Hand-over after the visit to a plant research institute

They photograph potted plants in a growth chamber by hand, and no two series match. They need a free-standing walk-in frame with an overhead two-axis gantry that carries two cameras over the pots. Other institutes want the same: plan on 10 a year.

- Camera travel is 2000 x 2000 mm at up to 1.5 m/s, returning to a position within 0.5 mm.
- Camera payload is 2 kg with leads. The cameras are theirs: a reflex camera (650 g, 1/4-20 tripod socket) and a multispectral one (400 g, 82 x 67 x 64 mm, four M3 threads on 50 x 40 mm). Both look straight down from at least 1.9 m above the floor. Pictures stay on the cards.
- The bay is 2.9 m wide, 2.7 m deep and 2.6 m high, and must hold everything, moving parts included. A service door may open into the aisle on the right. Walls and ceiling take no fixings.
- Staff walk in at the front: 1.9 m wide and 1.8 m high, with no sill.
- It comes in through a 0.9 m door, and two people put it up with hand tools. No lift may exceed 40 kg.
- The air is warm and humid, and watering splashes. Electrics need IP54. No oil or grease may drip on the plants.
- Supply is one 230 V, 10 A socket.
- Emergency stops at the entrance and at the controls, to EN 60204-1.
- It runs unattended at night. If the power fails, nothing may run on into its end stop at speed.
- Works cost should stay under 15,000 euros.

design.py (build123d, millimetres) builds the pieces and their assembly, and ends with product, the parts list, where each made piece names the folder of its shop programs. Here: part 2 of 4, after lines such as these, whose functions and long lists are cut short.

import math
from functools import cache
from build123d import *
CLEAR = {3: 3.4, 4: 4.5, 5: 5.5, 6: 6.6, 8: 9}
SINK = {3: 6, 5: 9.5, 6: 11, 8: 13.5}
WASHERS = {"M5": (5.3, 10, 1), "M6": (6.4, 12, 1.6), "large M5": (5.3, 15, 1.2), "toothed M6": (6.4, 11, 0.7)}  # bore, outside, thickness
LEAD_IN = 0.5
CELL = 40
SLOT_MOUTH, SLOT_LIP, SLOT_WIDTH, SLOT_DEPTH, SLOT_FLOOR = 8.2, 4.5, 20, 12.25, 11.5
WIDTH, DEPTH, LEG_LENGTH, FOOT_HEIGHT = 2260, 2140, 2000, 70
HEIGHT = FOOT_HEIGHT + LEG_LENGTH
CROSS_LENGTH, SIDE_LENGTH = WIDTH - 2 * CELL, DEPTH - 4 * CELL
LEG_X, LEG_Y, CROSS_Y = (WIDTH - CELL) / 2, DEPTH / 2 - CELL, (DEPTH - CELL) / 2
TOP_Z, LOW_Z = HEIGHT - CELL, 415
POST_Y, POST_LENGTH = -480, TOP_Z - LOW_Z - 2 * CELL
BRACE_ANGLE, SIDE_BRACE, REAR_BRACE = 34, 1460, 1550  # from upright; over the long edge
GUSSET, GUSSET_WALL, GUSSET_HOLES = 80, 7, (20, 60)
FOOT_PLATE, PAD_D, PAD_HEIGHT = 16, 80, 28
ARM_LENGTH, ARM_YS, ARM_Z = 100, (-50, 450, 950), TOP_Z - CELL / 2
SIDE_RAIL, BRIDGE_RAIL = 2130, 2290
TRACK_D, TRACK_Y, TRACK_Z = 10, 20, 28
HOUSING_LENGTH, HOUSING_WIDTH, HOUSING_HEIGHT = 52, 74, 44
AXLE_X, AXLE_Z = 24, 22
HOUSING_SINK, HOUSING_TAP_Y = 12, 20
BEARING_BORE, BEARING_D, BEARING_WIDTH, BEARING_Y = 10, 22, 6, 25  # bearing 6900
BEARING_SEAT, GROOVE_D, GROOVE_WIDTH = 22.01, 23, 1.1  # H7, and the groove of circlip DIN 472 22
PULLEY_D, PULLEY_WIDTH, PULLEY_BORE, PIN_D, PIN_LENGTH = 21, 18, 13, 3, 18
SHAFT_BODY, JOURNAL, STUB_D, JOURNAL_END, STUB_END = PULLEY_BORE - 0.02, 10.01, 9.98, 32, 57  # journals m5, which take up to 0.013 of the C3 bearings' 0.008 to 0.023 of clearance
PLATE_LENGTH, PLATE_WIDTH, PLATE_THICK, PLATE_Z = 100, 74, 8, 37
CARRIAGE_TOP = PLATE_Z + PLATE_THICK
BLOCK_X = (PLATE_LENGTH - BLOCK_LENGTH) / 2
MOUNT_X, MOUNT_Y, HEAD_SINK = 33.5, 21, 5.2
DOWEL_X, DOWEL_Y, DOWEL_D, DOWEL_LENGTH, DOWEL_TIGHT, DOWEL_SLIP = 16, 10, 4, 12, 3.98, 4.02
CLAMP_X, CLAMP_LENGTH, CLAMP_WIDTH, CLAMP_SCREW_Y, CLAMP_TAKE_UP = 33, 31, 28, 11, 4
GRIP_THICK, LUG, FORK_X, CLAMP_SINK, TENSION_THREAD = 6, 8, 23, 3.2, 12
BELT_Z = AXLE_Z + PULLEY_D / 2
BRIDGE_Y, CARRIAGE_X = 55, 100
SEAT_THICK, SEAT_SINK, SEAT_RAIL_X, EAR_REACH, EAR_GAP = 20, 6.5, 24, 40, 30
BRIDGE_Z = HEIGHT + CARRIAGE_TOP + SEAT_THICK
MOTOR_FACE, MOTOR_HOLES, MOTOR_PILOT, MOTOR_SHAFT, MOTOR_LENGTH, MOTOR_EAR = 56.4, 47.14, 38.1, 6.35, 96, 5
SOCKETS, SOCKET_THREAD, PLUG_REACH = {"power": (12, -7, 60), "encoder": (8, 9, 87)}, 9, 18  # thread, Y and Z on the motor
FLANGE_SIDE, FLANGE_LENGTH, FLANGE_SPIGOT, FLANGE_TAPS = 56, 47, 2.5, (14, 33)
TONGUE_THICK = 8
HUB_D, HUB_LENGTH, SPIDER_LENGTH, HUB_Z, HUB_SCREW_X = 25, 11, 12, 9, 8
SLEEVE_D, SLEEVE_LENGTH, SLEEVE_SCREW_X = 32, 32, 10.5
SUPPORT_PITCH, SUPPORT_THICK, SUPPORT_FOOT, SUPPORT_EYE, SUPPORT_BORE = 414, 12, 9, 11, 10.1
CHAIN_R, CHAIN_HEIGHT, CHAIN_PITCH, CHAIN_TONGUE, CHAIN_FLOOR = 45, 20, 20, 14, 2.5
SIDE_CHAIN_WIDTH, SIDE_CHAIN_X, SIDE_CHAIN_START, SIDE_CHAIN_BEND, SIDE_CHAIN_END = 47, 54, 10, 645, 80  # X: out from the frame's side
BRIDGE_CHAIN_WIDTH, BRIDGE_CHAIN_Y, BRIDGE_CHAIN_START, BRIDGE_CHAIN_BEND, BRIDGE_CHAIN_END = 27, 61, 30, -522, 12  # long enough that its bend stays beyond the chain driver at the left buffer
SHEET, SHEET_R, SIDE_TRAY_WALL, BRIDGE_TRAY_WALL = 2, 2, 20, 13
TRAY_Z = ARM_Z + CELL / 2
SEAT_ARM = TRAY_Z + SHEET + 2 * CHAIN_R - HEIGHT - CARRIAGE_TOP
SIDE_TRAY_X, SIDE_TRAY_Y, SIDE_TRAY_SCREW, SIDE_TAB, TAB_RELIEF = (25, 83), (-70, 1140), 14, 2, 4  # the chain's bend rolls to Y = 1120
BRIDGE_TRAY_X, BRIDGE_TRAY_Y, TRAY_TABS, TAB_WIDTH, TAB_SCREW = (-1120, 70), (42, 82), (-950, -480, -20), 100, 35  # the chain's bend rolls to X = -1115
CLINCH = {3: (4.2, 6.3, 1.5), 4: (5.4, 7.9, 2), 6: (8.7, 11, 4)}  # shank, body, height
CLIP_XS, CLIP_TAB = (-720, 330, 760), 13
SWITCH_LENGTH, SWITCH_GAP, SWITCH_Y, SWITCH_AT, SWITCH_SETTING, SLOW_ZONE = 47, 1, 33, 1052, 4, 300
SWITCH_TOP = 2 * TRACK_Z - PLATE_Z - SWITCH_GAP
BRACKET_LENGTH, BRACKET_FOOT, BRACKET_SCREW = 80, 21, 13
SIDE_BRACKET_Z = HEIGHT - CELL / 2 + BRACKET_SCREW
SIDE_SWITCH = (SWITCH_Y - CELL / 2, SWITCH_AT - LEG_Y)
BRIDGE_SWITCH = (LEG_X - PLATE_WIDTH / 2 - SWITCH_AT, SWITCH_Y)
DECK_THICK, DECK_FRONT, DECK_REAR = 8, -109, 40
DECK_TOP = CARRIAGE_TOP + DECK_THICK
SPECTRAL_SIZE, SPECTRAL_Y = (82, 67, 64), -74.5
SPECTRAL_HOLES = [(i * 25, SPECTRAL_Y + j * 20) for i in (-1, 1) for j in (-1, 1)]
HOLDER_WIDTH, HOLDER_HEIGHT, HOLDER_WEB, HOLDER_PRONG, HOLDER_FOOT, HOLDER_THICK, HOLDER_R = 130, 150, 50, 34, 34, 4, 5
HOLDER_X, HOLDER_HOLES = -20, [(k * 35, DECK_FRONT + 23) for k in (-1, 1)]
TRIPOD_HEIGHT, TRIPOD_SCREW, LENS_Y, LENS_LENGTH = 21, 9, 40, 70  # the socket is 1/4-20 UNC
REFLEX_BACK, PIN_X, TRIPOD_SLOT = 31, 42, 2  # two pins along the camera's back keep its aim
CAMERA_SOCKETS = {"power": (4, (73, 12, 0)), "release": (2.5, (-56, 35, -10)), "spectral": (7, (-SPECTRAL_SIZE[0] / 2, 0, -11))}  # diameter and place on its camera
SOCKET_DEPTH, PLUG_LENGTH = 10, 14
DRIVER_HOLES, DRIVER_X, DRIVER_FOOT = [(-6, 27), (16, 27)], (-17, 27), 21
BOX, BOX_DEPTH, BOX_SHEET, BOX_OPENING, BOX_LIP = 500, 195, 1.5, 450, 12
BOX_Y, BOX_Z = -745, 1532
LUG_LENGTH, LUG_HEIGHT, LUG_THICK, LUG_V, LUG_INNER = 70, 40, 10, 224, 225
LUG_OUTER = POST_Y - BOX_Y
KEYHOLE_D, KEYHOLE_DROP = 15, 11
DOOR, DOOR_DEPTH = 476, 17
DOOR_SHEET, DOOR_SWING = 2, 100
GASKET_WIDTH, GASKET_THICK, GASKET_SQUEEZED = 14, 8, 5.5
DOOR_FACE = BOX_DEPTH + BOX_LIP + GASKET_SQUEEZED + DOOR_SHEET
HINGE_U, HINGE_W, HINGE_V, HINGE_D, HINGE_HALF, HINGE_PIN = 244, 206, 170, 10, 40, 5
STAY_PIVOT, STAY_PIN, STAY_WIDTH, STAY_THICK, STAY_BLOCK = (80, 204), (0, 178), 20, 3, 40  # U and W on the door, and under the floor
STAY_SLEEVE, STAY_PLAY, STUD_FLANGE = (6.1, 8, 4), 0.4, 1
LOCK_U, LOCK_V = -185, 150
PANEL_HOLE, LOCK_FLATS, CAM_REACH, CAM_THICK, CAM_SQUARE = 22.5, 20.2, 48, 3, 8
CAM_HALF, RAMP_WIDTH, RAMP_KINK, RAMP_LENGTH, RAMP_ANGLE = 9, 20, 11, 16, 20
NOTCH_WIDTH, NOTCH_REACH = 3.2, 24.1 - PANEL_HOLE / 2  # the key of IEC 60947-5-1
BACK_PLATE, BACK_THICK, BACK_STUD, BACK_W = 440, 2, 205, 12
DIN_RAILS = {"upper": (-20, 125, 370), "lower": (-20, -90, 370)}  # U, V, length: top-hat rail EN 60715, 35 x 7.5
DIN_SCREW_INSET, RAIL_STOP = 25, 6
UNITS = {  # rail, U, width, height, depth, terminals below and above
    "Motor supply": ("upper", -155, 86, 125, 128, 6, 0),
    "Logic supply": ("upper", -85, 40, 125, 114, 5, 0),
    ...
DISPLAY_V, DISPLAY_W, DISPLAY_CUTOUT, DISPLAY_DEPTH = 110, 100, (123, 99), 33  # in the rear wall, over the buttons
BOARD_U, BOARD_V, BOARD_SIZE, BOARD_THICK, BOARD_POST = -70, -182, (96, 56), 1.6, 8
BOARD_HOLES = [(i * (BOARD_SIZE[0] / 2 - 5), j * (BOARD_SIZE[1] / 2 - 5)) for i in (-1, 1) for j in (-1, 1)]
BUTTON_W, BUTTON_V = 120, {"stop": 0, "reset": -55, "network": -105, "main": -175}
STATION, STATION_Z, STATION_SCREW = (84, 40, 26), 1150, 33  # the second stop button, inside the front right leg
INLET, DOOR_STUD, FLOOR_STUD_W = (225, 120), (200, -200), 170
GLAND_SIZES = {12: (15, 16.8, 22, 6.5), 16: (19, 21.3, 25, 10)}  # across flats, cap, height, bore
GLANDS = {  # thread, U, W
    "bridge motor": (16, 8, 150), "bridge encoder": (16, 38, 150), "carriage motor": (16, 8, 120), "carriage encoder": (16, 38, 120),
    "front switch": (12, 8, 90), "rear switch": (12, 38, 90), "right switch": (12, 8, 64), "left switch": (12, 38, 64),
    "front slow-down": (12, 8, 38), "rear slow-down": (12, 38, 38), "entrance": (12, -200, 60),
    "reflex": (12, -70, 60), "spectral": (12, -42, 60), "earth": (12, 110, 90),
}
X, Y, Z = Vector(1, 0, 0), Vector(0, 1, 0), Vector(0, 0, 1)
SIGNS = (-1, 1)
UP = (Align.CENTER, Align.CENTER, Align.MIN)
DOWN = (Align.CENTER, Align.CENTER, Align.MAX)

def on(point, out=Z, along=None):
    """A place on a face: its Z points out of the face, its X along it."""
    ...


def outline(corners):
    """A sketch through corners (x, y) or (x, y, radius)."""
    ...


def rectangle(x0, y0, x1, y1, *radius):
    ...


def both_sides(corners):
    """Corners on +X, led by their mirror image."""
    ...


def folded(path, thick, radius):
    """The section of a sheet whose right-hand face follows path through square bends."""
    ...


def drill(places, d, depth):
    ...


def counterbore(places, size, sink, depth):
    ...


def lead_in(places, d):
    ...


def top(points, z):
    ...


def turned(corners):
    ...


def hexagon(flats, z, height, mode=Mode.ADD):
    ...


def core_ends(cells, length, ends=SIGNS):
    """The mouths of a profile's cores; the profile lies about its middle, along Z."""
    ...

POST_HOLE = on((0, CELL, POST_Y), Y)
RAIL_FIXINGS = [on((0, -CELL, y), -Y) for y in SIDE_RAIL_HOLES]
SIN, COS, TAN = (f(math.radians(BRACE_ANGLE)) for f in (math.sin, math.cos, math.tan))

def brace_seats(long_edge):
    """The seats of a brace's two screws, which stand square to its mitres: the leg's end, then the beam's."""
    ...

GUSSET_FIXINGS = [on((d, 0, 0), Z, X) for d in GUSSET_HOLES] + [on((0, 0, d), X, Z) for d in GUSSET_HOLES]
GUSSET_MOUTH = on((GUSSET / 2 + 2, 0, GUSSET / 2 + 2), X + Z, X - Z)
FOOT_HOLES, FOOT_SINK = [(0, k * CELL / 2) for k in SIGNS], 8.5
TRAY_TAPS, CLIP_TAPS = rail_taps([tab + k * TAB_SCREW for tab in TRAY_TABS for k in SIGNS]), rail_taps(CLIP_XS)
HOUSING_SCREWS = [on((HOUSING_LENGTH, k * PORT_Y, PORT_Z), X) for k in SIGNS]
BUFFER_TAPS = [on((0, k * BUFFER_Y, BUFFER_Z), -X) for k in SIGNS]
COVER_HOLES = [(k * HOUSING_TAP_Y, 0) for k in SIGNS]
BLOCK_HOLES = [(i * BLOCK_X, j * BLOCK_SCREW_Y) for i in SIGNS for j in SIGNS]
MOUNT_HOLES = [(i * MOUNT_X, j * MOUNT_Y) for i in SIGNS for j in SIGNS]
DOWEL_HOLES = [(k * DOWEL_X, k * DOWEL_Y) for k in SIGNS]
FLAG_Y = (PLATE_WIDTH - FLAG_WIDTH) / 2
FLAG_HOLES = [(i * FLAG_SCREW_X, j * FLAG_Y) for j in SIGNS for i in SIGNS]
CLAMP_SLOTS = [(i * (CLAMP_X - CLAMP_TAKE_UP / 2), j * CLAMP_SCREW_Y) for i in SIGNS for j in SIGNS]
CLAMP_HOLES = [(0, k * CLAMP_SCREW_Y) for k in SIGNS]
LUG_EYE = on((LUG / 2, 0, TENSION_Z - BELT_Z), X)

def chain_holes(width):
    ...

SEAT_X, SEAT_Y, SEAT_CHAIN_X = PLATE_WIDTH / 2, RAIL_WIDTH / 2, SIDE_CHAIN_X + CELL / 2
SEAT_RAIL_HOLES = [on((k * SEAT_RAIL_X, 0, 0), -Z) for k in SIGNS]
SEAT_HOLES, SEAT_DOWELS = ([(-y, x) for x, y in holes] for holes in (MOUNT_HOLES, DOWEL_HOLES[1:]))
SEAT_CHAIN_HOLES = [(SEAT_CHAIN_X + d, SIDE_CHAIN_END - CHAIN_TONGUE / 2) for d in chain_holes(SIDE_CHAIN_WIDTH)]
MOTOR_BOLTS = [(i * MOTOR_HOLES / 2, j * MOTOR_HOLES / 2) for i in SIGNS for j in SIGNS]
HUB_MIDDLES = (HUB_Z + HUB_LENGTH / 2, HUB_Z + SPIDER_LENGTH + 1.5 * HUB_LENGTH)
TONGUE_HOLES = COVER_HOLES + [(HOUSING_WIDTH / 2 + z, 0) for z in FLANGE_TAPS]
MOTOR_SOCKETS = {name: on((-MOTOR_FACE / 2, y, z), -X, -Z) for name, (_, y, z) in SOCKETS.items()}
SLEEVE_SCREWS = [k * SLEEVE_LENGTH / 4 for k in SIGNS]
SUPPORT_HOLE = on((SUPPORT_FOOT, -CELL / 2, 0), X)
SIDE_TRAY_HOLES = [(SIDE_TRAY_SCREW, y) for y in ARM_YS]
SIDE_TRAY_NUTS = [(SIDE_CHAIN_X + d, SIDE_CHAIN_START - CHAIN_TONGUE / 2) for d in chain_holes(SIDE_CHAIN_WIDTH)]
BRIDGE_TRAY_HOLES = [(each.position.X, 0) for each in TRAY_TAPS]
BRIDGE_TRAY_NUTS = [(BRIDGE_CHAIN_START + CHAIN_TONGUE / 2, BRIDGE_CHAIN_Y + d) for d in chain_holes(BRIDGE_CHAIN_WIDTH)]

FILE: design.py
SIDE_TRAY_PATH = [(SIDE_TRAY_X[0], SIDE_TRAY_WALL), (SIDE_TRAY_X[0], 0), (SIDE_TRAY_X[1], 0), (SIDE_TRAY_X[1], SIDE_TRAY_WALL)]
BRIDGE_TRAY_PATH = [(BRIDGE_TRAY_Y[0], 0), (BRIDGE_TRAY_Y[1], 0), (BRIDGE_TRAY_Y[1], BRIDGE_TRAY_WALL)]
TAB_END, CORNER_R, TAB_ROOT = -12, 4, SIDE_TRAY_X[0] + SHEET + SHEET_R + 1


def side_tab(y):
    return [(TAB_ROOT, y - CELL / 2), (SIDE_TAB, y - CELL / 2, CORNER_R), (SIDE_TAB, y + CELL / 2, CORNER_R), (TAB_ROOT, y + CELL / 2)]


def make_side_tray():
    """A trough that guides the chain on both sides, clear of the switches. At each arm a tab stays flat, in place of the inner wall."""
    front, rear = SIDE_TRAY_Y
    with BuildPart() as part:
        extrude(Plane.XZ.offset(-rear) * folded(SIDE_TRAY_PATH, SHEET, SHEET_R), rear - front, dir=-Y)
        with Locations(*[(0, y, 0) for y in ARM_YS]):
            Box(2 * TAB_ROOT, CELL + 2 * TAB_RELIEF, 2 * SIDE_TRAY_WALL, mode=Mode.SUBTRACT)
        for y in ARM_YS:
            extrude(outline(side_tab(y)), SHEET, dir=Z)
        drill(top(SIDE_TRAY_HOLES, SHEET), CLEAR[5], SHEET)
        drill(top(SIDE_TRAY_NUTS, SHEET), CLINCH[4][0], SHEET)
    return part.part


def tray_tab(x):
    return [(x - TAB_WIDTH / 2, BRIDGE_TRAY_Y[0]), (x - TAB_WIDTH / 2, TAB_END, CORNER_R), (x + TAB_WIDTH / 2, TAB_END, CORNER_R), (x + TAB_WIDTH / 2, BRIDGE_TRAY_Y[0])]


def make_bridge_tray():
    """Three tabs reach under the bridge rail."""
    left, right = BRIDGE_TRAY_X
    with BuildPart() as part:
        extrude(Plane.YZ.offset(left) * folded(BRIDGE_TRAY_PATH, SHEET, SHEET_R), right - left, dir=X)
        for x in TRAY_TABS:
            extrude(outline(tray_tab(x)), SHEET)
        drill(top(BRIDGE_TRAY_HOLES, SHEET), CLEAR[4], SHEET)
        drill(top(BRIDGE_TRAY_NUTS, SHEET), CLINCH[4][0], SHEET)
    return part.part


SWITCH_HOLE, BRACKET_RIM = 8.5, 10
BRACKET_FIXINGS = [on((0, k * CELL / 2, BRACKET_SCREW), X, Z) for k in SIGNS]


def bracket_path(switch):
    return [(0, BRACKET_FOOT), (0, 0), (switch[0] + BRACKET_RIM, 0)]


def switch_slots(switch, angle):
    """One toward each end of a bracket; they run along the travel, so that the switching point can be set."""
    return [Pos(switch[0], k * switch[1]) * SlotCenterToCenter(SWITCH_SETTING, SWITCH_HOLE, rotation=angle) for k in SIGNS]


def switch_bracket(switch, angle):
    """An angle whose foot lies on X = 0."""
    slots = switch_slots(switch, angle)
    with BuildPart() as part:
        extrude(Plane.XZ * folded(bracket_path(switch), SHEET, SHEET_R), BRACKET_LENGTH / 2, both=True)
        drill([place * Pos(0, 0, SHEET) for place in BRACKET_FIXINGS], CLEAR[5], SHEET)
        for slot in slots:
            extrude(slot, SHEET, mode=Mode.SUBTRACT)
    return part.part


def make_side_bracket():
    return switch_bracket(SIDE_SWITCH, 90)


def make_bridge_bracket():
    return switch_bracket(BRIDGE_SWITCH, 0)


SWITCH_SOCKET = on((0, 0, -SWITCH_LENGTH), -Z, X)


def make_limit_switch():
    """A threaded barrel with its sensing face at Z = 0, and an M8 socket at its other end."""
    end = SWITCH_LENGTH + SOCKET_THREAD
    with BuildPart() as part:
        turned([(0, 0), (0, -end), (4, -end), (4, -SWITCH_LENGTH), (3.5, -SWITCH_LENGTH), (3.5, 2 - SWITCH_LENGTH), (4, 2 - SWITCH_LENGTH), (4, -0.5), (3.5, 0)])
    return part.part


def make_cable_holder(width, height):
    """A nylon clamp for a bundle that runs along X, with a tab for one screw at the origin. Its strap swings open on a thin hinge at -Y, and hooks over a nose at +Y."""
    half, face = width / 2, Plane.YZ.offset(CLIP_TAB / 2)
    trough = [(-half - 2, 0, 2), (half + 2, 0, 2), (half + 2, height), (half + 3, height), (half + 2, height + 2.5), (half, height + 2.5), (half, 3, 1), (-half, 3, 1)]
    strap = [(-half, height + 1), (-half - 1.2, height + 2), (-half, height + 3), (half + 3.2, height + 3), (half + 3.2, height - 0.2), (half + 2.2, height - 0.2), (half + 3.2, height - 3),
             (half + 4.7, height - 3), (half + 4.7, height + 5, 2), (-half - 2, height + 5, 2)]
    with BuildPart() as part:
        extrude(face * outline(trough + strap), 10, dir=X)
        Box(CLIP_TAB, 14, 3, align=UP)
        drill([Pos(0, 0, 3)], CLEAR[5], 3)
    return part.part


# ---------------------------------------------------------------- cameras

DECK_OUTLINE = rectangle(-PLATE_LENGTH / 2, DECK_FRONT, PLATE_LENGTH / 2, DECK_REAR, 4)


def make_camera_plate():
    """Its four slots let a key reach the belt clamps' screws, so that the belt is tensioned with the cameras in place."""
    with BuildPart() as part:
        extrude(outline(DECK_OUTLINE), DECK_THICK)
        for holes, d in ((MOUNT_HOLES, CLEAR[5]), (DOWEL_HOLES, DOWEL_SLIP), (HOLDER_HOLES, 5), (DRIVER_HOLES, 4)):
            drill(top(holes, DECK_THICK), d, DECK_THICK)
        counterbore(top(SPECTRAL_HOLES, DECK_THICK), 3, CLAMP_SINK, DECK_THICK)
        lead_in([on(hole, -Z) for hole in DOWEL_HOLES], DOWEL_SLIP)
        with BuildSketch():
            with Locations(*CLAMP_SLOTS):
                SlotCenterToCenter(CLAMP_TAKE_UP, SINK[3])
        extrude(amount=DECK_THICK, mode=Mode.SUBTRACT)
    return part.part


TRIPOD = on((0, DECK_FRONT + HOLDER_THICK, TRIPOD_HEIGHT), Y)
CAMERA_PINS = [on((k * PIN_X, DECK_FRONT + HOLDER_THICK, TRIPOD_HEIGHT + REFLEX_BACK + DOWEL_D / 2), Y) for k in SIGNS]
FOOT_FIXINGS = [(x - HOLDER_X, y) for x, y in HOLDER_HOLES]
PRONG_SLOTS, PRONG_SLOT, FORK_R = [(k * (HOLDER_WIDTH - HOLDER_PRONG) / 2, HOLDER_HEIGHT - 45) for k in SIGNS], 50, 6
HOLDER_PATH = [(DECK_FRONT, HOLDER_HEIGHT), (DECK_FRONT, 0), (DECK_FRONT + HOLDER_FOOT, 0)]


def make_camera_holder():
    """A fork: the reflex camera is pushed up against two pins and screwed to the web; the slots in the prongs take longer cameras."""
    with BuildPart() as part:
        extrude(Plane.YZ * folded(HOLDER_PATH, HOLDER_THICK, HOLDER_R), HOLDER_WIDTH / 2, both=True)
        with BuildSketch(Plane.XZ.offset(-DECK_FRONT)):
            with Locations((0, HOLDER_WEB + HOLDER_HEIGHT / 2)):
                RectangleRounded(HOLDER_WIDTH - 2 * HOLDER_PRONG, HOLDER_HEIGHT, FORK_R)
            with Locations(*PRONG_SLOTS):
                SlotCenterToCenter(PRONG_SLOT, CLEAR[6], rotation=90)
            with Locations((0, TRIPOD_HEIGHT)):
                SlotCenterToCenter(TRIPOD_SLOT, CLEAR[6], rotation=90)
        extrude(amount=-HOLDER_THICK, mode=Mode.SUBTRACT)
        fillet(part.edges().filter_by(Axis.Y).group_by(Axis.Z)[-1], FORK_R)
        drill(CAMERA_PINS, DOWEL_TIGHT, HOLDER_THICK)
        drill(top(FOOT_FIXINGS, HOLDER_THICK), CLEAR[5], HOLDER_THICK)
    return part.part


DRIVER_HEIGHT, DRIVER_REACH = 2 * CHAIN_R - DECK_TOP, BRIDGE_CHAIN_Y + BRIDGE_CHAIN_WIDTH / 2 + 3
DRIVER_NUTS = [(BRIDGE_CHAIN_END + CHAIN_TONGUE / 2, BRIDGE_CHAIN_Y + d) for d in chain_holes(BRIDGE_CHAIN_WIDTH)]

DRIVER_PATH = [(DRIVER_FOOT, 0), (DECK_REAR, 0), (DECK_REAR, DRIVER_HEIGHT - SHEET), (DRIVER_REACH, DRIVER_HEIGHT - SHEET)]


def make_chain_driver():
    with BuildPart() as part:
        extrude(Plane.YZ.offset(DRIVER_X[0]) * folded(DRIVER_PATH, SHEET, SHEET_R), DRIVER_X[1] - DRIVER_X[0], dir=X)
        drill(top(DRIVER_HOLES, SHEET), CLEAR[4], SHEET)
        drill(top(DRIVER_NUTS, DRIVER_HEIGHT), CLINCH[4][0], SHEET)
    return part.part


CAMERA_JACKS = {name: on(point, X * math.copysign(1, point[0])) for name, (_, point) in CAMERA_SOCKETS.items()}


def plug_nose(name):
    """The reflex camera's two are round; the spectral camera's has a flat as its key."""
    d = CAMERA_SOCKETS[name][0]
    with BuildSketch() as nose:
        Circle(d / 2)
        if name == "spectral":
            with Locations((d - 0.7, 0)):
                Rectangle(d, d, mode=Mode.SUBTRACT)
    return nose.sketch


def make_camera_plug(name, lead):
    with BuildPart() as part:
        turned([(0, 0), (lead, 0), (lead, PLUG_LENGTH - 5), (lead / 2 + 1, PLUG_LENGTH), (0, PLUG_LENGTH)])
        extrude(plug_nose(name), 0.5 - SOCKET_DEPTH)
        drill([Pos(0, 0, PLUG_LENGTH)], lead, PLUG_LENGTH - 2)
    return part.part


def make_reflex_camera():
    """The tripod socket lies at the origin, the camera's top toward +Y, and the lens along +Z.
    A DC coupler takes the battery's place in the grip, with its socket behind the cord flap; the remote release has its own jack on the other side."""
    with BuildPart() as part:
        extrude(Plane.XY.offset(-REFLEX_BACK) * outline([(-56, 0, 6), (73, 0, 6), (73, 76, 14), (28, 84, 8), (17, 101, 8), (-17, 101, 8), (-28, 84, 8), (-56, 78, 14)]), 50)
        fillet(part.faces().sort_by(Axis.Z)[0].edges(), 3)
        extrude(Plane.XZ * outline([(42, 10), (73, 10), (73, 47, 13), (42, 47, 13)]), 62, dir=Y)
        extrude(Plane.XY.offset(19) * outline([(-24, 70), (24, 70), (15, 99, 6), (-15, 99, 6)]), 15)
        with Locations((0, LENS_Y, 19)):
            Cylinder(36, 12, align=UP)
            Cylinder(34.5, LENS_LENGTH - 29, align=UP)
            Cylinder(31, LENS_LENGTH - 19, align=UP)
        drill([Pos(0, LENS_Y, LENS_LENGTH)], 49, 4)
        drill([Pos(0, LENS_Y, LENS_LENGTH)], 30, 9)
        with Locations((-8, 36, -REFLEX_BACK)):
            Box(66, 48, 0.6, align=UP, mode=Mode.SUBTRACT)
        drill([on((0, 0, 0), -Y)], 6.35, 7)
        for name in ("power", "release"):
            extrude(CAMERA_JACKS[name] * plug_nose(name), -SOCKET_DEPTH, mode=Mode.SUBTRACT)
    return part.part


def make_spectral_camera():
    """Five band lenses round a thermal one; it hangs from four M3 in its back, at Z = 0."""
    length, width, height = SPECTRAL_SIZE
    with BuildPart() as part:
        with BuildSketch():
            RectangleRounded(length, width, 8)
        extrude(amount=-22)
        with BuildSketch():
            RectangleRounded(length - 4, width - 4, 7)
        extrude(amount=-height)
        drill([on((x, y, -height), -Z) for x, y in ((-24, -15), (0, -15), (24, -15), (-24, 15), (24, 15))], 13, 3)
        drill([on((0, 13, -height), -Z)], 19, 4)
        drill(top([(x, y - SPECTRAL_Y) for x, y in SPECTRAL_HOLES], 0), 3, 6)
        extrude(CAMERA_JACKS["spectral"] * plug_nose("spectral"), -SOCKET_DEPTH, mode=Mode.SUBTRACT)
    return part.part


def make_tripod_screw():
    with BuildPart() as part:
        turned([(0, -TRIPOD_SCREW), (2.7, -TRIPOD_SCREW), (3.175, LEAD_IN - TRIPOD_SCREW), (3.175, 0), (6, 0), (6, 4, 1), (0, 4)])
        hexagon(4, 1.5, 3, Mode.SUBTRACT)
    return part.part


# ---------------------------------------------------------------- cabinet

HALF, OPEN, BEND = BOX / 2, BOX_OPENING / 2, 2 * BOX_SHEET  # BEND: the outside radius
LUG_NUTS = [(i * LUG_INNER, j * LUG_V) for i in SIGNS for j in SIGNS]
BACK_STUDS = [(i * BACK_STUD, j * (BACK_STUD - 10)) for i in SIGNS for j in SIGNS]
BUTTONS = {name: on((HALF, v, BUTTON_W), X, -Z) for name, v in BUTTON_V.items()}
DISPLAY = on((HALF, DISPLAY_V, DISPLAY_W), X, -Z)
SEAM = 0.2
SHELL_PATH = both_sides([(HALF, 0), (HALF, BOX_DEPTH), (OPEN + BOX_SHEET, BOX_DEPTH), (OPEN + BOX_SHEET, BOX_DEPTH + BOX_LIP)])


def panel_hole():
    """22.5, with a notch toward +Y that keeps its fitting from turning."""
    with BuildSketch() as hole:
        Circle(PANEL_HOLE / 2)
        Rectangle(NOTCH_WIDTH, NOTCH_REACH, align=(Align.CENTER, Align.MIN))
    return hole.sketch


def make_cabinet_shell():
    """Back and both sides, each with a front flange and the lip that the gasket presses on. The rear side carries all controls, so that the door stays locked in use."""
    with BuildPart() as part:
        extrude(Plane.XZ * folded(SHELL_PATH, BOX_SHEET, BOX_SHEET), HALF, both=True)
        with Locations(*[(0, k * (OPEN + HALF / 2), BOX_DEPTH) for k in SIGNS]):
            Box(2 * (OPEN + BEND), HALF, 4 * BOX_LIP, mode=Mode.SUBTRACT)
        drill(top(LUG_NUTS + BACK_STUDS, BOX_SHEET), CLINCH[6][0], BOX_SHEET)
        for button in BUTTONS.values():
            extrude(button * panel_hole(), -BOX_SHEET, mode=Mode.SUBTRACT)
        with Locations(DISPLAY):
            Box(*DISPLAY_CUTOUT, BOX_SHEET, align=DOWN, mode=Mode.SUBTRACT)
    return part.part


END_WIDTH, END_FLANGE, END_LIP = HALF - BOX_SHEET, OPEN + BEND - SEAM, OPEN - SEAM
END_OUTLINE = [(-END_WIDTH, BOX_DEPTH - BEND - 1), (-END_WIDTH, BOX_SHEET, BOX_SHEET), (END_WIDTH, BOX_SHEET, BOX_SHEET), (END_WIDTH, BOX_DEPTH - BEND - 1)]

END_PATH = [(BOX_SHEET, 0), (BOX_DEPTH, 0), (BOX_DEPTH, HALF - OPEN - BOX_SHEET), (BOX_DEPTH + BOX_LIP, HALF - OPEN - BOX_SHEET)]


def make_cabinet_roof():
    """Welded into the shell's end all round, and over the slits at the corners of flange and lip. Z = 0 is its outer face, and Y runs from the back wall to the door."""
    with BuildPart() as part:
        extrude(Plane.YZ * folded(END_PATH, BOX_SHEET, BOX_SHEET), END_FLANGE, both=True)
        with Locations(*[(k * (END_LIP + CELL / 2), BOX_DEPTH, HALF - OPEN - BEND) for k in SIGNS]):
            Box(CELL, 4 * BOX_LIP, CELL, align=UP, mode=Mode.SUBTRACT)
        extrude(outline(END_OUTLINE), BOX_SHEET, dir=Z)
    return part.part


FLOOR_HOLES = [((-u, w), size + 0.2) for size, u, w in GLANDS.values()]
INLET_HOLE = Pos(-INLET[0], INLET[1]) * Rot(0, 0, -90)


def make_cabinet_floor():
    with BuildPart() as part:
        add(make_cabinet_roof())
        for point, d in FLOOR_HOLES:
            drill(top([point], BOX_SHEET), d, BOX_SHEET)
        extrude(INLET_HOLE * panel_hole(), BOX_SHEET, mode=Mode.SUBTRACT)
    return part.part


LOCKS = [(LOCK_U, k * LOCK_V) for k in SIGNS]
DOOR_FLAT, DOOR_PATH = DOOR / 2 - 2 * DOOR_SHEET - 1, both_sides([(DOOR / 2, 0), (DOOR / 2, DOOR_DEPTH)])


def lock_hole():
    with BuildSketch() as hole:
        Circle(PANEL_HOLE / 2)
        Rectangle(LOCK_FLATS, 2 * PANEL_HOLE, mode=Mode.INTERSECT)
    return hole.sketch


def make_door():
    """A pan with open corners. Z = 0 is its outer face, and its flanges rise toward the cabinet."""
    with BuildPart() as part:
        for plane in (Plane.XZ, Plane.YZ):
            extrude(plane * folded(DOOR_PATH, DOOR_SHEET, DOOR_SHEET), DOOR_FLAT, both=True)
        for lock in LOCKS:
            extrude(Pos(lock) * lock_hole(), DOOR_SHEET, mode=Mode.SUBTRACT)
    return part.part


GASKET_EDGES = [rectangle(-d, -d, d, d, r) for d, r in ((OPEN + 1 + GASKET_WIDTH / 2, 8), (OPEN + 1 - GASKET_WIDTH / 2, 3))]


def make_door_gasket():
    with BuildPart() as part:
        extrude(outline(GASKET_EDGES[0]), GASKET_THICK)
        extrude(outline(GASKET_EDGES[1]), GASKET_THICK, mode=Mode.SUBTRACT)
    return part.part


def make_shell_knuckle():
    """The lower half of a weld-on hinge; its web reaches along -X to the shell."""
    with BuildPart() as part:
        turned([(0, -HINGE_HALF), (HINGE_D / 2, -HINGE_HALF, 2), (HINGE_D / 2, 0), (0, 0)])
        with Locations((0, 0, -1)):
            Box(HINGE_W - BOX_DEPTH, 4, HINGE_HALF - 4, align=(Align.MAX, Align.CENTER, Align.MAX))
        drill([Pos()], HINGE_PIN, HINGE_HALF)
    return part.part


def make_door_knuckle():
    """The upper half; its web reaches along -Y to the door's flange."""
    with BuildPart() as part:
        Cylinder(HINGE_D / 2, HINGE_HALF, align=UP)
        with Locations((0, 0, 1)):
            Box(4, HINGE_U - DOOR / 2, HINGE_HALF - 4, align=(Align.CENTER, Align.MAX, Align.MIN))
        drill([Pos(0, 0, HINGE_HALF)], HINGE_PIN + 0.1, HINGE_HALF)
    return part.part


def make_hinge_pin():
    r = HINGE_PIN / 2
    with BuildPart() as part:
        turned([(0, 5 - HINGE_HALF), (r - LEAD_IN, 5 - HINGE_HALF), (r, 6 - HINGE_HALF), (r, HINGE_HALF + 0.2), (4.5, HINGE_HALF + 0.2), (4.5, HINGE_HALF + 3, 1.5), (0, HINGE_HALF + 3)])
    return part.part


HINGE, STAY_BAR = Vector(HINGE_U, HINGE_W), HALF - DOOR / 2
STAY_SHUT = Vector(STAY_PIN) - Vector(STAY_PIVOT)
STAY_OPEN = Vector(STAY_PIN) - HINGE - (Vector(STAY_PIVOT) - HINGE).rotate(Axis.Z, -DOOR_SWING)
STAY_HOLE, STAY_SLOT = STAY_SLEEVE[1] + STAY_PLAY, (round(STAY_SHUT.length) - 3, round(STAY_OPEN.length - STAY_PLAY, 1))
STAY_OUTLINE = rectangle(-STAY_WIDTH / 2, -STAY_WIDTH / 2, STAY_SLOT[1] + STAY_WIDTH / 2 + 2, STAY_WIDTH / 2, 8)


def stay_slot():
    with BuildSketch() as slot:
        with Locations((sum(STAY_SLOT) / 2, 0)):
            SlotCenterToCenter(STAY_SLOT[1] - STAY_SLOT[0], STAY_HOLE)
    return slot.sketch


def make_door_stay():
    """Turns on a stud under the door, and slides on another under the floor; the slot's end stops the door"""
    with BuildPart() as part:
        extrude(outline(STAY_OUTLINE), STAY_THICK)
        extrude(stay_slot(), STAY_THICK, mode=Mode.SUBTRACT)
        drill([Pos(0, 0, STAY_THICK)], STAY_HOLE, STAY_THICK)
    return part.part


def make_stay_block():
    """Square bar under the door's flange, which brings the stay's stud down to the floor's level"""
    with BuildPart() as part:
        Box(STAY_BLOCK, STAY_BAR, STAY_BAR)
    return part.part


CAM_DEPTH = DOOR_FACE - BOX_DEPTH + BOX_SHEET
CAM_OUTLINE = [(-CAM_REACH, -CAM_HALF, 6), (CAM_HALF, -CAM_HALF, 8), (CAM_HALF, CAM_HALF, 8), (-CAM_REACH, CAM_HALF)]


def make_lock_housing():
    with BuildPart() as part:
        with BuildSketch():
            Circle(11)
            Rectangle(LOCK_FLATS - 0.2, 22, mode=Mode.INTERSECT)
        extrude(amount=0.1 - CAM_DEPTH)
        with BuildSketch():
            RectangleRounded(30, 40, 4)
        extrude(amount=6)
        chamfer(part.faces().sort_by(Axis.Z)[-1].edges(), 1.5)
        drill([Pos(0, 0, 6)], 16, 10)
        drill([Pos(0, 0, 6)], 12.1, 30)
    return part.part


def make_lock_spindle():
    """With a double-bit head, and a square for the cam."""
    with BuildPart() as part:
        turned([(0, -CAM_DEPTH), (6, -CAM_DEPTH), (6, -4), (7.8, -4), (7.8, -2), (2.5, -2), (2.5, 5), (0, 5)])
        with Locations((0, 0, -2)):
            Box(3, 11, 7, align=UP)
        with Locations((0, 0, -CAM_DEPTH)):
            Box(CAM_SQUARE - 0.2, CAM_SQUARE - 0.2, CAM_THICK - 0.2, align=DOWN)
        drill([on((0, 0, -CAM_DEPTH - CAM_THICK), -Z)], 5, 13)
    return part.part


def make_lock_cam():
    """The wing on its leading edge is bent 5.5 away from the door: it finds the flange while the door stands proud on its gasket, and draws it in."""
    slope, across = (direction.rotate(Axis.Z, -RAMP_ANGLE) for direction in (X, Y))
    end = X * RAMP_KINK + slope * RAMP_LENGTH
    knee = RAMP_KINK + CAM_THICK * math.tan(math.radians(RAMP_ANGLE / 2))
    wing = [(CAM_HALF, 0), (RAMP_KINK, 0, CAM_THICK), tuple(end)[:2], tuple(end + across * CAM_THICK)[:2], (knee, CAM_THICK, 2 * CAM_THICK), (CAM_HALF, CAM_THICK)]
    with BuildPart() as part:
        extrude(outline(CAM_OUTLINE), CAM_THICK)
        extrude(Plane.YZ.offset(-CAM_REACH) * outline(wing), RAMP_WIDTH, dir=X)
        Box(CAM_SQUARE, CAM_SQUARE, CAM_THICK, align=UP, mode=Mode.SUBTRACT)
    return part.part


LUG_EDGE = rectangle(-LUG_LENGTH / 2, -LUG_HEIGHT / 2, LUG_LENGTH / 2, LUG_HEIGHT / 2, 6)
LUG_HOLE, LUG_SINK = (LUG_OUTER - LUG_INNER) / 2, 6.5


def make_cabinet_lug():
    """Z = 0 lies on the cabinet's back; the counterbore faces the frame. The keyhole hangs on a screw that is set beforehand, and runs both ways, for front and rear lugs alike."""
    with BuildPart() as part:
        extrude(outline(LUG_EDGE), LUG_THICK)
        counterbore(top([(-LUG_HOLE, 0)], LUG_THICK), 6, LUG_SINK, LUG_THICK)
        with BuildSketch():
            with Locations((LUG_HOLE, 0)):
                Circle(KEYHOLE_D / 2)
                SlotCenterToCenter(2 * KEYHOLE_DROP, CLEAR[8], rotation=90)
        extrude(amount=LUG_THICK, mode=Mode.SUBTRACT)
    return part.part


BACK_OUTLINE = rectangle(-BACK_PLATE / 2, 5 - BACK_PLATE / 2, BACK_PLATE / 2, BACK_PLATE / 2 - 5, 6)
DIN_SCREWS = [(u + k * (length / 2 - DIN_SCREW_INSET), v) for u, v, length in DIN_RAILS.values() for k in (-1, 0, 1)]
BOARD_POSTS = [(BOARD_U + u, BOARD_V + v) for u, v in BOARD_HOLES]


def make_back_plate():
    with BuildPart() as part:
        extrude(outline(BACK_OUTLINE), BACK_THICK)
        for holes, d in ((BACK_STUDS, CLEAR[6]), (DIN_SCREWS, CLINCH[4][0]), (BOARD_POSTS, CLINCH[3][0])):
            drill(top(holes, BACK_THICK), d, BACK_THICK)
    return part.part


def make_display():
    """A 4-inch touch panel with four keys, and a spring clip at each side."""
    width, height = DISPLAY_CUTOUT
    with BuildPart() as part:
        with BuildSketch():
            RectangleRounded(141, 116, 4)
        extrude(amount=6)
        Box(width - 6, height - 0.6, DISPLAY_DEPTH, align=DOWN)
        for k in SIGNS:
            extrude(Plane.XZ * outline([(k * (width / 2 + x), z) for x, z in ((-3, -20), (-3, -18), (-1.4, -18), (-1.4, -1.6), (0.5, -1.6), (-0.2, -6), (-0.2, -20))]), 12, both=True)
        with Locations((0, 10, 6)):
            Box(95, 54, 0.8, align=DOWN, mode=Mode.SUBTRACT)
        with Locations(*[(u, -38, 6) for u in (-36, -12, 12, 36)]):
            Box(17, 11, 0.6, align=UP)
    return part.part


def make_din_rail(length):
    side = [(17.5, 6.5), (13.5, 6.5), (13.5, 0)]
    with BuildPart() as part:
        extrude(Plane.YZ * folded([(-v, w) for v, w in side] + side[::-1], 1, 0.5), length / 2, both=True)
        drill(top([(k * (length / 2 - DIN_SCREW_INSET), 0) for k in (-1, 0, 1)], 1), CLEAR[4], 1)
    return part.part


def terminal(unit, side, k):
    """The k-th terminal below (-1) or above (1) a unit, in rows from its front."""
    _, _, width, height, depth, *_ = UNITS[unit]
    columns = max(int((width - 4) // 11), 1)
    return Vector((k % columns - (columns - 1) / 2) * 11, side * (height / 2 + 3), depth - 16 - k // columns * 11)


DIN_FOOT = [(17.6, 7.5), (17.6, 6.4), (16.9, 6.4), (17.6, 4)]
RAIL_STOPS = [("Motor supply", -1), ("Motor supply", 1), ("Network switch", 1), ("Terminal strip", -1), ("PLC", 1), ("Logic strip", 1)]  # beside which unit


def make_rail_stop():
    """An end bracket whose jaws grip the top-hat rail, so that the units can't slide along it."""
    jaws = [(17.5, 7.5), (17.5, 6.5), (16.5, 6.5), (17.5, 4), (23, 4), (23, 22), (12, 35, 2)]
    with BuildPart() as part:
        extrude(Plane.YZ * outline(both_sides(jaws)), RAIL_STOP / 2, both=True)
    return part.part


def make_unit(unit):
    """A unit for the top-hat rail: case, front panel, cooling slots, terminals, and the foot that clips on."""
    _, _, width, height, depth, below, above = UNITS[unit]
    with BuildPart() as part:
        case = [(height / 2, 4), (height / 2, depth - 10), (height / 2 - 10, depth, 2)]
        extrude(Plane.YZ * outline(both_sides(DIN_FOOT + case)), width / 2, both=True)
        with Locations((0, -19.6, 4)):
            Box(width, 1.6, 14, align=UP, mode=Mode.SUBTRACT)
        with Locations((0, 0, depth)):
            Box(width - 8, height / 2, 1, align=DOWN, mode=Mode.SUBTRACT)
        if depth > 100:
            with Locations(*[(0, height / 2, w) for w in range(30, depth - 20, 12)]):
                Box(width - 10, 4, 4, mode=Mode.SUBTRACT)
        with Locations(*[terminal(unit, side, k) - Y * (2 * side) for side, count in ((-1, below), (1, above)) for k in range(count)]):
            Box(9, 4, 9)
    return part.part


BOARD_OUTLINE = rectangle(-BOARD_SIZE[0] / 2, -BOARD_SIZE[1] / 2, BOARD_SIZE[0] / 2, BOARD_SIZE[1] / 2, 2)


def make_camera_board():
    """Makes 8 V for both cameras from 24 V, and isolates their shutter lines from the PLC"""
    with BuildPart() as part:
        extrude(outline(BOARD_OUTLINE), BOARD_THICK)
        drill(top(BOARD_HOLES, BOARD_THICK), 3.2, BOARD_THICK)
    return part.part


def make_panel_head(shape):
    """The outer part of a fitting for a 22.5 mm hole (IEC 60947-5-1), with its threaded neck and the key for the hole's notch."""
    with BuildPart() as part:
        Cylinder(11, 12, align=DOWN)
        Box(NOTCH_WIDTH - 0.2, NOTCH_REACH - 0.35, BOX_SHEET - 0.1, align=(Align.CENTER, Align.MIN, Align.MAX))
        if shape == "stop":
            turned([(0, 0), (15, 0), (15, 10), (10, 12), (10, 20), (20, 20), (20, 30, 6), (0, 32)])
        elif shape == "reset":
            turned([(0, 0), (15, 0), (15, 9, 2), (11, 9), (11, 11, 1), (0, 11)])
        elif shape == "network":
            turned([(0, 0), (15, 0), (15, 3), (11, 3), (11, 11), (0, 11)])
            with Locations((0, 0, 11)):
                Box(11.9, 8.4, 14, align=DOWN, mode=Mode.SUBTRACT)
        elif shape == "main":
            extrude(outline(rectangle(-24, -24, 24, 24, 4)), 5)
            Cylinder(19, 14, align=UP)
            extrude(outline(rectangle(-19, -5, 19, 5, 3)), 28)
        else:
            turned([(0, 0), (15, 0), (15, 3), (12, 3), (12, 20), (9.5, 20), (9.5, 4), (0, 4)])
            with Locations((0, 0, 4)):
                with PolarLocations(5, 3):
                    Cylinder(1, 12, align=UP)
    return part.part


def make_socket_cap():
    """Screwed over the network socket's collar while nothing is plugged in. Z = 0 is its rim"""
    with BuildPart() as part:
        turned([(0, 7), (11, 7), (11, 0), (14, 0), (14, 10, 1), (0, 10)])
    return part.part


def make_contact_block(side, depth):
    with BuildPart() as part:
        extrude(outline(rectangle(-side / 2, -side / 2, side / 2, side / 2, 3)), -depth)
        drill([Pos()], 22, 13)
    return part.part


STATION_HOLES = [(k * STATION_SCREW, 0) for k in SIGNS]
STATION_SOCKET, STATION_FLOOR, MUSHROOM_STEM = on((STATION[0] / 2, 0, STATION[2] / 2), X, Y), 7, 20


def make_stop_station():
    """A stop button in a case as wide as the profile, with an M12 socket at +X"""
    length, width, height = STATION
    with BuildPart() as part:
        extrude(outline(rectangle(-length / 2, -width / 2, length / 2, width / 2, 6)), height)
        fillet(part.faces().sort_by(Axis.Z)[-1].edges(), 3)
        counterbore(top(STATION_HOLES, height), 5, height - STATION_FLOOR, height)
        drill([Pos(0, 0, height)], MUSHROOM_STEM, height - STATION_FLOOR)
        with Locations(STATION_SOCKET):
            Cylinder(6, SOCKET_THREAD, align=UP)
    return part.part

def make_stop_mushroom():
    r, height = MUSHROOM_STEM / 2, STATION[2]
    with BuildPart() as part:
        turned([(0, STATION_FLOOR), (r, STATION_FLOOR), (r, height + 14), (16, height + 14), (16, height + 24, 5), (0, height + 26)])
    return part.part


# ---------------------------------------------------------------- standard parts

@cache
def make_cap_screw(size, length):
    head, socket = {3: (5.5, 2.5), 4: (7, 3), 5: (8.5, 4), 6: (10, 5), 8: (13, 6)}[size]
    with BuildPart() as part:
        turned([(0, -length), (0.4 * size, -length), (size / 2, size / 10 - length), (size / 2, 0), (head / 2, 0), (head / 2, 0.9 * size), (head / 2 - size / 10, size), (0, size)])
        hexagon(socket, size / 2, size, Mode.SUBTRACT)
    return part.part


@cache
def make_button_screw(size, length):
    head, socket = {3: (5.7, 2), 4: (7.6, 2.5), 5: (9.5, 3), 6: (10.5, 4), 8: (14, 5)}[size]
    height = 0.55 * size
    with BuildPart() as part:
        turned([(0, -length), (0.4 * size, -length), (size / 2, size / 10 - length), (size / 2, 0), (head / 2, 0), (head / 2, 0.4 * height, 0.3 * height), (0.4 * size, height), (0, height)])
        hexagon(socket, 0.4 * height, size, Mode.SUBTRACT)
    return part.part


def make_countersunk_screw():
    with BuildPart() as part:
        turned([(0, -25), (2.4, -25), (3, -24.4), (3, -3.72), (6.72, 0), (0, 0)])
        hexagon(4, -2.5, 3, Mode.SUBTRACT)
    return part.part


@cache
def make_nut(size, flats, height):
    with BuildPart() as part:
        hexagon(flats, 0, height)
        drill([Pos(0, 0, height)], size, height)
    return part.part


def make_nylon_nut():
    with BuildPart() as part:
        add(make_nut(6, 10, 5.2))
        turned([(3, 5.2), (4.7, 5.2), (4, 7), (3, 7)])
    return part.part


@cache
def make_ring(bore, outside, height):
    with BuildPart() as part:
        turned(rectangle(bore / 2, 0, outside / 2, height))
    return part.part


def make_pin(d, length):
    with BuildPart() as part:
        Cylinder(d / 2, length, align=UP)
        chamfer(part.edges().filter_by(GeomType.CIRCLE), d / 10)
    return part.part


def make_spring_pin():
    with BuildPart() as part:
        turned([(PIN_D / 2 - 0.6, 0), (PIN_D / 2 - 0.2, 0), (PIN_D / 2, 0.6), (PIN_D / 2, PIN_LENGTH - 0.6), (PIN_D / 2 - 0.2, PIN_LENGTH), (PIN_D / 2 - 0.6, PIN_LENGTH)])
        Box(PIN_D, 0.2, PIN_LENGTH, align=(Align.MIN, Align.CENTER, Align.MIN), mode=Mode.SUBTRACT)
    return part.part


def make_circlip():
    with BuildPart() as part:
        with BuildSketch():
            Circle(GROOVE_D / 2)
            with Locations((0.4, 0)):
                Circle(9.3, mode=Mode.SUBTRACT)
            with Locations((9.7, 3.8), (9.7, -3.8)):
                Circle(2)
                Circle(0.9, mode=Mode.SUBTRACT)
            Circle(GROOVE_D / 2, mode=Mode.INTERSECT)
            Rectangle(GROOVE_D, 4.6, align=(Align.MIN, Align.CENTER), mode=Mode.SUBTRACT)
        extrude(amount=1)
    return part.part


@cache
def make_clinch_nut(size):
    shank, body, height = CLINCH[size]
    with BuildPart() as part:
        turned([(size / 2, -0.9), (shank / 2, -0.9), (shank / 2, 0), (body / 2, 0), (body / 2, height), (size / 2, height)])
    return part.part


@cache
def make_gland(size):
    flats, cap, height, bore = GLAND_SIZES[size]
    with BuildPart() as part:
        turned([(0, -8), (size / 2, -8), (size / 2, 5.5), (cap / 2, 5.5), (cap / 2, height - 5), (size / 2 - 0.4, height), (0, height)])
        hexagon(flats, 0, 3.5)
        drill([Pos(0, 0, height)], bore, height + 8)
    return part.part


def make_weld_stud(length):
    with BuildPart() as part:
        turned([(0, 0), (5, 0), (5, STUD_FLANGE), (3, STUD_FLANGE), (3, length), (0, length)])
    return part.part


def make_earth_tag():
    with BuildPart() as part:
        extrude(outline(rectangle(-6, -6, 14, 6, 5)), 1)
        with Locations(on((10, 0, 3), X)):
            Cylinder(3, 10, align=UP)
        drill([Pos(0, 0, 1)], 6.4, 1)
    return part.part


# ---------------------------------------------------------------- where the copies lie

FLIP, QUARTER, HALF_TURN = Rot(180, 0, 0), Rot(0, 0, 90), Rot(0, 0, 180)
SIDE_X = WIDTH / 2
place = {}


def within(frames, places):
    return [frame * each for frame in frames for each in places]


def lifted(places, height):
    return [each * Pos(0, 0, height) for each in places]


def under(places, depth):
    """The same places on the far face of a wall of that depth."""
    return [each * Pos(0, 0, -depth) * FLIP for each in places]


def brace_place(x, y, away, long_edge):
    """The brace in the corner between a leg's face at x, y and the top beam that runs away from it."""
    return on((x, y, HEIGHT - 2 * CELL - long_edge * COS + CELL / 2 / SIN), away * SIN + Z * COS, away * COS - Z * SIN)


# Frame
place["Front leg"] = [Pos(i * LEG_X, -LEG_Y, HEIGHT - LEG_LENGTH / 2) for i in SIGNS]
place["Rear leg"] = [Pos(i * LEG_X, LEG_Y, HEIGHT - LEG_LENGTH / 2) * HALF_TURN for i in SIGNS]
place["Cross beam"] = [on((0, j * CROSS_Y, z), X, Y) for j, z in ((1, LOW_Z), (-1, TOP_Z), (1, TOP_Z))]
place["Side beam"], place["Rail beam"] = ([on((-LEG_X, 0, z), Y, -X)] for z in (LOW_Z, TOP_Z))
place["Post rail"] = [on((LEG_X, 0, LOW_Z), Y, X)]
place["Tray beam"] = [on((LEG_X, 0, TOP_Z), Y, -X)]
place["Post"] = [Pos(LEG_X, POST_Y, (TOP_Z + LOW_Z) / 2)]
place["Tray arm"] = [on((SIDE_X + ARM_LENGTH / 2, y, ARM_Z), X, Y) for y in ARM_YS]
place["Arm cap"] = lifted(place["Tray arm"], ARM_LENGTH / 2)
place["Side brace"] = [brace_place(i * LEG_X, j * SIDE_LENGTH / 2, Y * -j, SIDE_BRACE) for i, j in ((-1, -1), (-1, 1), (1, 1))]
place["Rear brace"] = [brace_place(i * CROSS_LENGTH / 2, CROSS_Y, X * -i, REAR_BRACE) for i in SIGNS]
place["Gusset"] = [on((i * CROSS_LENGTH / 2, y, z), out, X * -i) for y, z, out in ((-CROSS_Y, HEIGHT - 2 * CELL, -Z), (LEG_Y, HEIGHT - CELL / 2, -Y)) for i in SIGNS]
place["Gusset cap"] = within(place["Gusset"], [GUSSET_MOUTH])
place["Foot plate"] = under(place["Front leg"] + place["Rear leg"], LEG_LENGTH / 2)
place["Foot screw"] = within(place["Foot plate"], top(FOOT_HOLES, FOOT_PLATE - FOOT_SINK))
place["Foot nut"] = lifted(place["Foot plate"], FOOT_PLATE)
place["Foot pad"] = place["Foot stem"] = [each * Pos(0, 0, FOOT_HEIGHT) * FLIP for each in place["Foot plate"]]
place["Beam screw"] = lifted(within(place["Cross beam"], core_ends(2, CROSS_LENGTH)) + within(place["Side beam"] + place["Rail beam"] + place["Post rail"] + place["Tray beam"], core_ends(2, SIDE_LENGTH)), SLOT_LIP)
place["Arm screw"] = lifted(within(place["Tray arm"], core_ends(1, ARM_LENGTH, [-1])), SLOT_LIP)
place["Post screw"] = lifted(within(place["Post rail"] + place["Tray beam"], [POST_HOLE]), -CELL - SLOT_DEPTH)
place["Brace screw"] = within(place["Side brace"], brace_seats(SIDE_BRACE)) + within(place["Rear brace"], brace_seats(REAR_BRACE))
ON_REAR_LEG = [each * QUARTER if k == 2 else each for k, each in enumerate(GUSSET_FIXINGS)]
GUSSET_NUTS = within(place["Gusset"][:2], GUSSET_FIXINGS) + within(place["Gusset"][2:], ON_REAR_LEG)
place["Gusset screw"] = lifted(GUSSET_NUTS, GUSSET_WALL)

# The axes (left, right, bridge), each with its driven end and its idler end
AXES = [Pos(i * LEG_X, 0, HEIGHT) * QUARTER for i in SIGNS] + [Pos(0, BRIDGE_Y, BRIDGE_Z)]
BRIDGE = AXES[2]
RIDERS = [axis * Pos(at, 0, 0) for axis, at in zip(AXES, (BRIDGE_Y, BRIDGE_Y, CARRIAGE_X))]
CARRIAGE = RIDERS[2]
ENDS = within(AXES[:2], [on((k * SIDE_RAIL / 2, 0, 0), Z, X * k) for k in SIGNS]) + within([BRIDGE], [on((-k * BRIDGE_RAIL / 2, 0, 0), Z, X * -k) for k in SIGNS])
AXLES = [end * on((AXLE_X, 0, AXLE_Z), -Y if k == 4 else Y, X) for k, end in enumerate(ENDS)]
place["Side rail"] = place["Side belt"] = AXES[:2]
place["Bridge rail"] = place["Bridge belt"] = [BRIDGE]
place["Rail screw"] = lifted(within(place["Rail beam"] + place["Tray beam"], RAIL_FIXINGS), -CELL - SLOT_DEPTH)
place["End housing"], place["Pulley"] = ENDS, AXLES
place["Housing screw"] = lifted(within(ENDS, HOUSING_SCREWS), -HOUSING_SINK)
place["Drive shaft"], place["Through shaft"], place["Idler shaft"] = AXLES[::4], [AXLES[2]], AXLES[1::2]
place["Pulley pin"] = within(AXLES, [on((-PIN_LENGTH / 2, 0, 0), X)])
place["Bearing inner ring"] = place["Bearing outer ring"] = within(AXLES, [on((0, 0, k * BEARING_Y), Z * k) for k in SIGNS])
place["Circlip"] = lifted(place["Bearing outer ring"], BEARING_WIDTH + 0.05)
COVERED = (1, 2, 4, 6)  # the ends without a motor
place["Housing cover"] = [ENDS[k - 1] * on((HOUSING_LENGTH, 0, AXLE_Z), X, Y) for k in COVERED]
place["Cover screw"] = within(place["Housing cover"], top(COVER_HOLES, SHEET))
place["Buffer"] = within(ENDS, BUFFER_TAPS)

# Carriages and seats
place["Carriage plate"] = PLATES = lifted(RIDERS, PLATE_Z)
place["Bearing housing"] = within(RIDERS, [on((i * BLOCK_X, j * TRACK_Y, TRACK_Z), X * j, Y * j) for i in SIGNS for j in SIGNS])
# One row of liners guides each axis, and the other floats. The bridge stands on the inner tracks alone: its sag of 2 to 3 mm tips each side carriage by up to 4.2 mrad,
# which lifts the outer row by 0.17, where the free liners give 0.65.
LINER_KINDS = ["Floating liner", "Free liner"] * 2 + ["Free liner", "Liner"] * 2 + ["Floating liner", "Liner"] * 2
place |= {piece: [each for each, kind in zip(place["Bearing housing"], LINER_KINDS) if kind == piece] for piece in LINER_KINDS}
place["Bearing screw"] = within(PLATES, top(BLOCK_HOLES, PLATE_THICK - HEAD_SINK))
place["Switch flag"] = within(PLATES[2:], top([(0, j * FLAG_Y) for j in SIGNS], 0))
place["Flag screw"] = within(PLATES[2:], top(FLAG_HOLES, PLATE_THICK - CLAMP_SINK))
# Each side carriage has one dowel, on its inner side, as the pivot of its seat; the camera carriage has both
place["Dowel"] = [plate * hole for plate, holes in zip(PLATES, (DOWEL_HOLES[:1], DOWEL_HOLES[1:], DOWEL_HOLES)) for hole in top(holes, 1)]
PLATE_DOWELS = [(1,), (2,), (3, 4)]
place["Clamp shoe"] = place["Toothed plate"] = within(RIDERS, [on((k * CLAMP_X, 0, BELT_Z), Z, X * k) for k in SIGNS])
place["Clamp screw"] = within(place["Clamp shoe"], top(CLAMP_HOLES, CARRIAGE_TOP - CLAMP_SINK - BELT_Z))
place["Tension screw"] = within(place["Clamp shoe"], [LUG_EYE])
SEATS = [on((i * LEG_X, BRIDGE_Y, HEIGHT + CARRIAGE_TOP), Z, X * i) for i in SIGNS]
place["Idler seat"], place["Drive seat"] = SEATS[:1], SEATS[1:]
place["Seat screw"] = within(SEATS, top(SEAT_HOLES, SEAT_ARM))
place["Bridge rail screw"] = lifted(within(SEATS, SEAT_RAIL_HOLES), -SEAT_SINK)

# Drives: the bridge's, then the carriage's
place["Motor flange"] = FLANGES = lifted(AXLES[2::2], HOUSING_WIDTH / 2)
place["Flange plate"] = within(AXLES[2::2], [on((FLANGE_SIDE / 2, 0, 0), X, Z)])
place["Flange screw"] = within(place["Flange plate"], top(TONGUE_HOLES, TONGUE_THICK - HEAD_SINK))
place["Pulley hub"], place["Motor hub"] = (lifted(FLANGES, z) for z in HUB_MIDDLES)
place["Spider"] = lifted(FLANGES, sum(HUB_MIDDLES) / 2)
place["Hub screw"] = within(FLANGES, [on((HUB_SCREW_X, 4, z), Y) for z in HUB_MIDDLES])
place["Motor"] = place["Motor shaft"] = lifted([FLANGES[0], FLANGES[1] * HALF_TURN], FLANGE_LENGTH)
place["Motor screw"] = within(place["Motor"], top(MOTOR_BOLTS, MOTOR_EAR))
place["Motor plug"], place["Encoder plug"] = (within(place["Motor"], [socket]) for socket in MOTOR_SOCKETS.values())
place["Sleeve coupling"] = [axle * Pos(0, 0, k * (STUB_END + 0.5)) * HALF_TURN for axle, k in ((AXLES[0], 1), (AXLES[2], -1))]
place["Sleeve screw"] = within(place["Sleeve coupling"], [on((SLEEVE_SCREW_X, 4, z), Y) for z in SLEEVE_SCREWS])
place["Cross shaft"] = lifted(AXLES[:1], LEG_X)
place["Shaft support"] = [on(((k - 1.5) * SUPPORT_PITCH, -DEPTH / 2, HEIGHT), -X, -Y) for k in range(4)]
place["Support washer"] = within(place["Shaft support"], [on(SUPPORT_HOLE.position, X, Z)])
place["Support screw"] = lifted(place["Support washer"], WASHERS["M5"][2])

# Trays, chains, switches and cable holders
CHAIN_AXIS = CHAIN_R + CHAIN_HEIGHT / 2
place["Side tray"], place["Bridge tray"] = [Pos(SIDE_X, 0, TRAY_Z)], lifted([BRIDGE], -SHEET)
place["Side chain"] = [on((SIDE_X + SIDE_CHAIN_X, SIDE_CHAIN_BEND, TRAY_Z + SHEET + CHAIN_AXIS), Z, -Y)]
place["Bridge chain"] = [BRIDGE * Pos(BRIDGE_CHAIN_BEND, BRIDGE_CHAIN_Y, CHAIN_AXIS)]
place["Chain driver"] = lifted([CARRIAGE], DECK_TOP)
CHAIN_NUTS = within(place["Side tray"], top(SIDE_TRAY_NUTS, SHEET)) + within(place["Bridge tray"], top(BRIDGE_TRAY_NUTS, SHEET)) + within(place["Chain driver"], top(DRIVER_NUTS, DRIVER_HEIGHT))
place["Chain nut"] = under(CHAIN_NUTS, SHEET)
place["Chain screw"] = lifted(CHAIN_NUTS + within(SEATS[1:], top(SEAT_CHAIN_HOLES, SEAT_ARM)), CHAIN_FLOOR)
place["Driver screw"] = within(place["Chain driver"], top(DRIVER_HOLES, SHEET))
place["Side tray screw"] = within(place["Side tray"], top(SIDE_TRAY_HOLES, SHEET))
place["Bridge tray screw"] = lifted(within([BRIDGE], TRAY_TAPS), SHEET)
place["Side bracket"] = [on((SIDE_X, j * (LEG_Y - sooner), SIDE_BRACKET_Z), -Z, X) for sooner in (0, SLOW_ZONE) for j in SIGNS]
place["Bridge bracket"] = within(SEATS, [on((-SEAT_X, 0, -SHEET), Z, -X)])
place["Bracket screw"] = lifted(within(place["Side bracket"] + place["Bridge bracket"], BRACKET_FIXINGS), SHEET)
SWITCHES = {  # X, Y, the height of its bracket and of its rail, and where its lead points
    **{f"{end} {kind}": (SIDE_X + SIDE_SWITCH[0], j * (SWITCH_AT - sooner), SIDE_BRACKET_Z, HEIGHT, -90 * j) for kind, sooner in (("slow-down", SLOW_ZONE), ("switch", 0)) for end, j in (("front", -1), ("rear", 1))},
    **{f"{end} switch": (i * SWITCH_AT, BRIDGE_Y + i * SWITCH_Y, BRIDGE_Z - SEAT_THICK, BRIDGE_Z, 90 + 90 * i) for end, i in (("left", -1), ("right", 1))},
}
BRACKET_TOPS = [Pos(x, y, z) for x, y, z, *_ in SWITCHES.values()]
SENSING = [Pos(x, y, z + SWITCH_TOP) for x, y, _, z, _ in SWITCHES.values()]
place["Slow-down switch"], place["Limit switch"] = SENSING[:2], SENSING[2:]
place["Switch plug"] = [switch * Rot(0, 0, lead) * SWITCH_SOCKET for switch, (*_, lead) in zip(SENSING, SWITCHES.values())]
place["Upper switch nut"], place["Lower switch nut"] = within(BRACKET_TOPS, [QUARTER]), within(under(BRACKET_TOPS, SHEET), [QUARTER])
POST_REAR = POST_Y + CELL / 2
place["Post holder"] = [on((LEG_X, POST_REAR, z), Y, Z) for z in (1350, 1820)]
place["Cable holder"] = [on((SIDE_X, -645, ARM_Z), X, Y)] + within([BRIDGE], CLIP_TAPS)
place["Holder screw"] = lifted(place["Post holder"] + place["Cable holder"][:1], 3)
place["Bridge holder screw"] = lifted(place["Cable holder"][1:], 3)

# Cameras
place["Camera plate"] = lifted([CARRIAGE], CARRIAGE_TOP)
DECK = lifted([CARRIAGE], DECK_TOP)
place["Camera holder"] = within(DECK, [Pos(HOLDER_X, 0, 0)])
place["Camera pin"] = under(within(place["Camera holder"], CAMERA_PINS), 0)
place["Camera plate washer"] = within(DECK, top(MOUNT_HOLES, 0))
place["Camera plate screw"] = lifted(place["Camera plate washer"], WASHERS["M5"][2])
place["Camera holder screw"] = within(DECK, top(HOLDER_HOLES, HOLDER_THICK))
place["Spectral camera"] = [CARRIAGE * Pos(0, SPECTRAL_Y, CARRIAGE_TOP)]
place["Spectral screw"] = within(DECK, top(SPECTRAL_HOLES, -CLAMP_SINK))
place["Reflex camera"] = within(place["Camera holder"], [on((0, DECK_FRONT, TRIPOD_HEIGHT), -Z, X)])
place["Tripod screw"] = within(place["Camera holder"], [TRIPOD])
for plug, camera, name in (("Power plug", "Reflex camera", "power"), ("Release plug", "Reflex camera", "release"), ("Camera plug", "Spectral camera", "spectral")):
    place[plug] = within(place[camera], [CAMERA_JACKS[name]])

# Cabinet
CABINET = on((SIDE_X + LUG_THICK, BOX_Y, BOX_Z), X, Y)
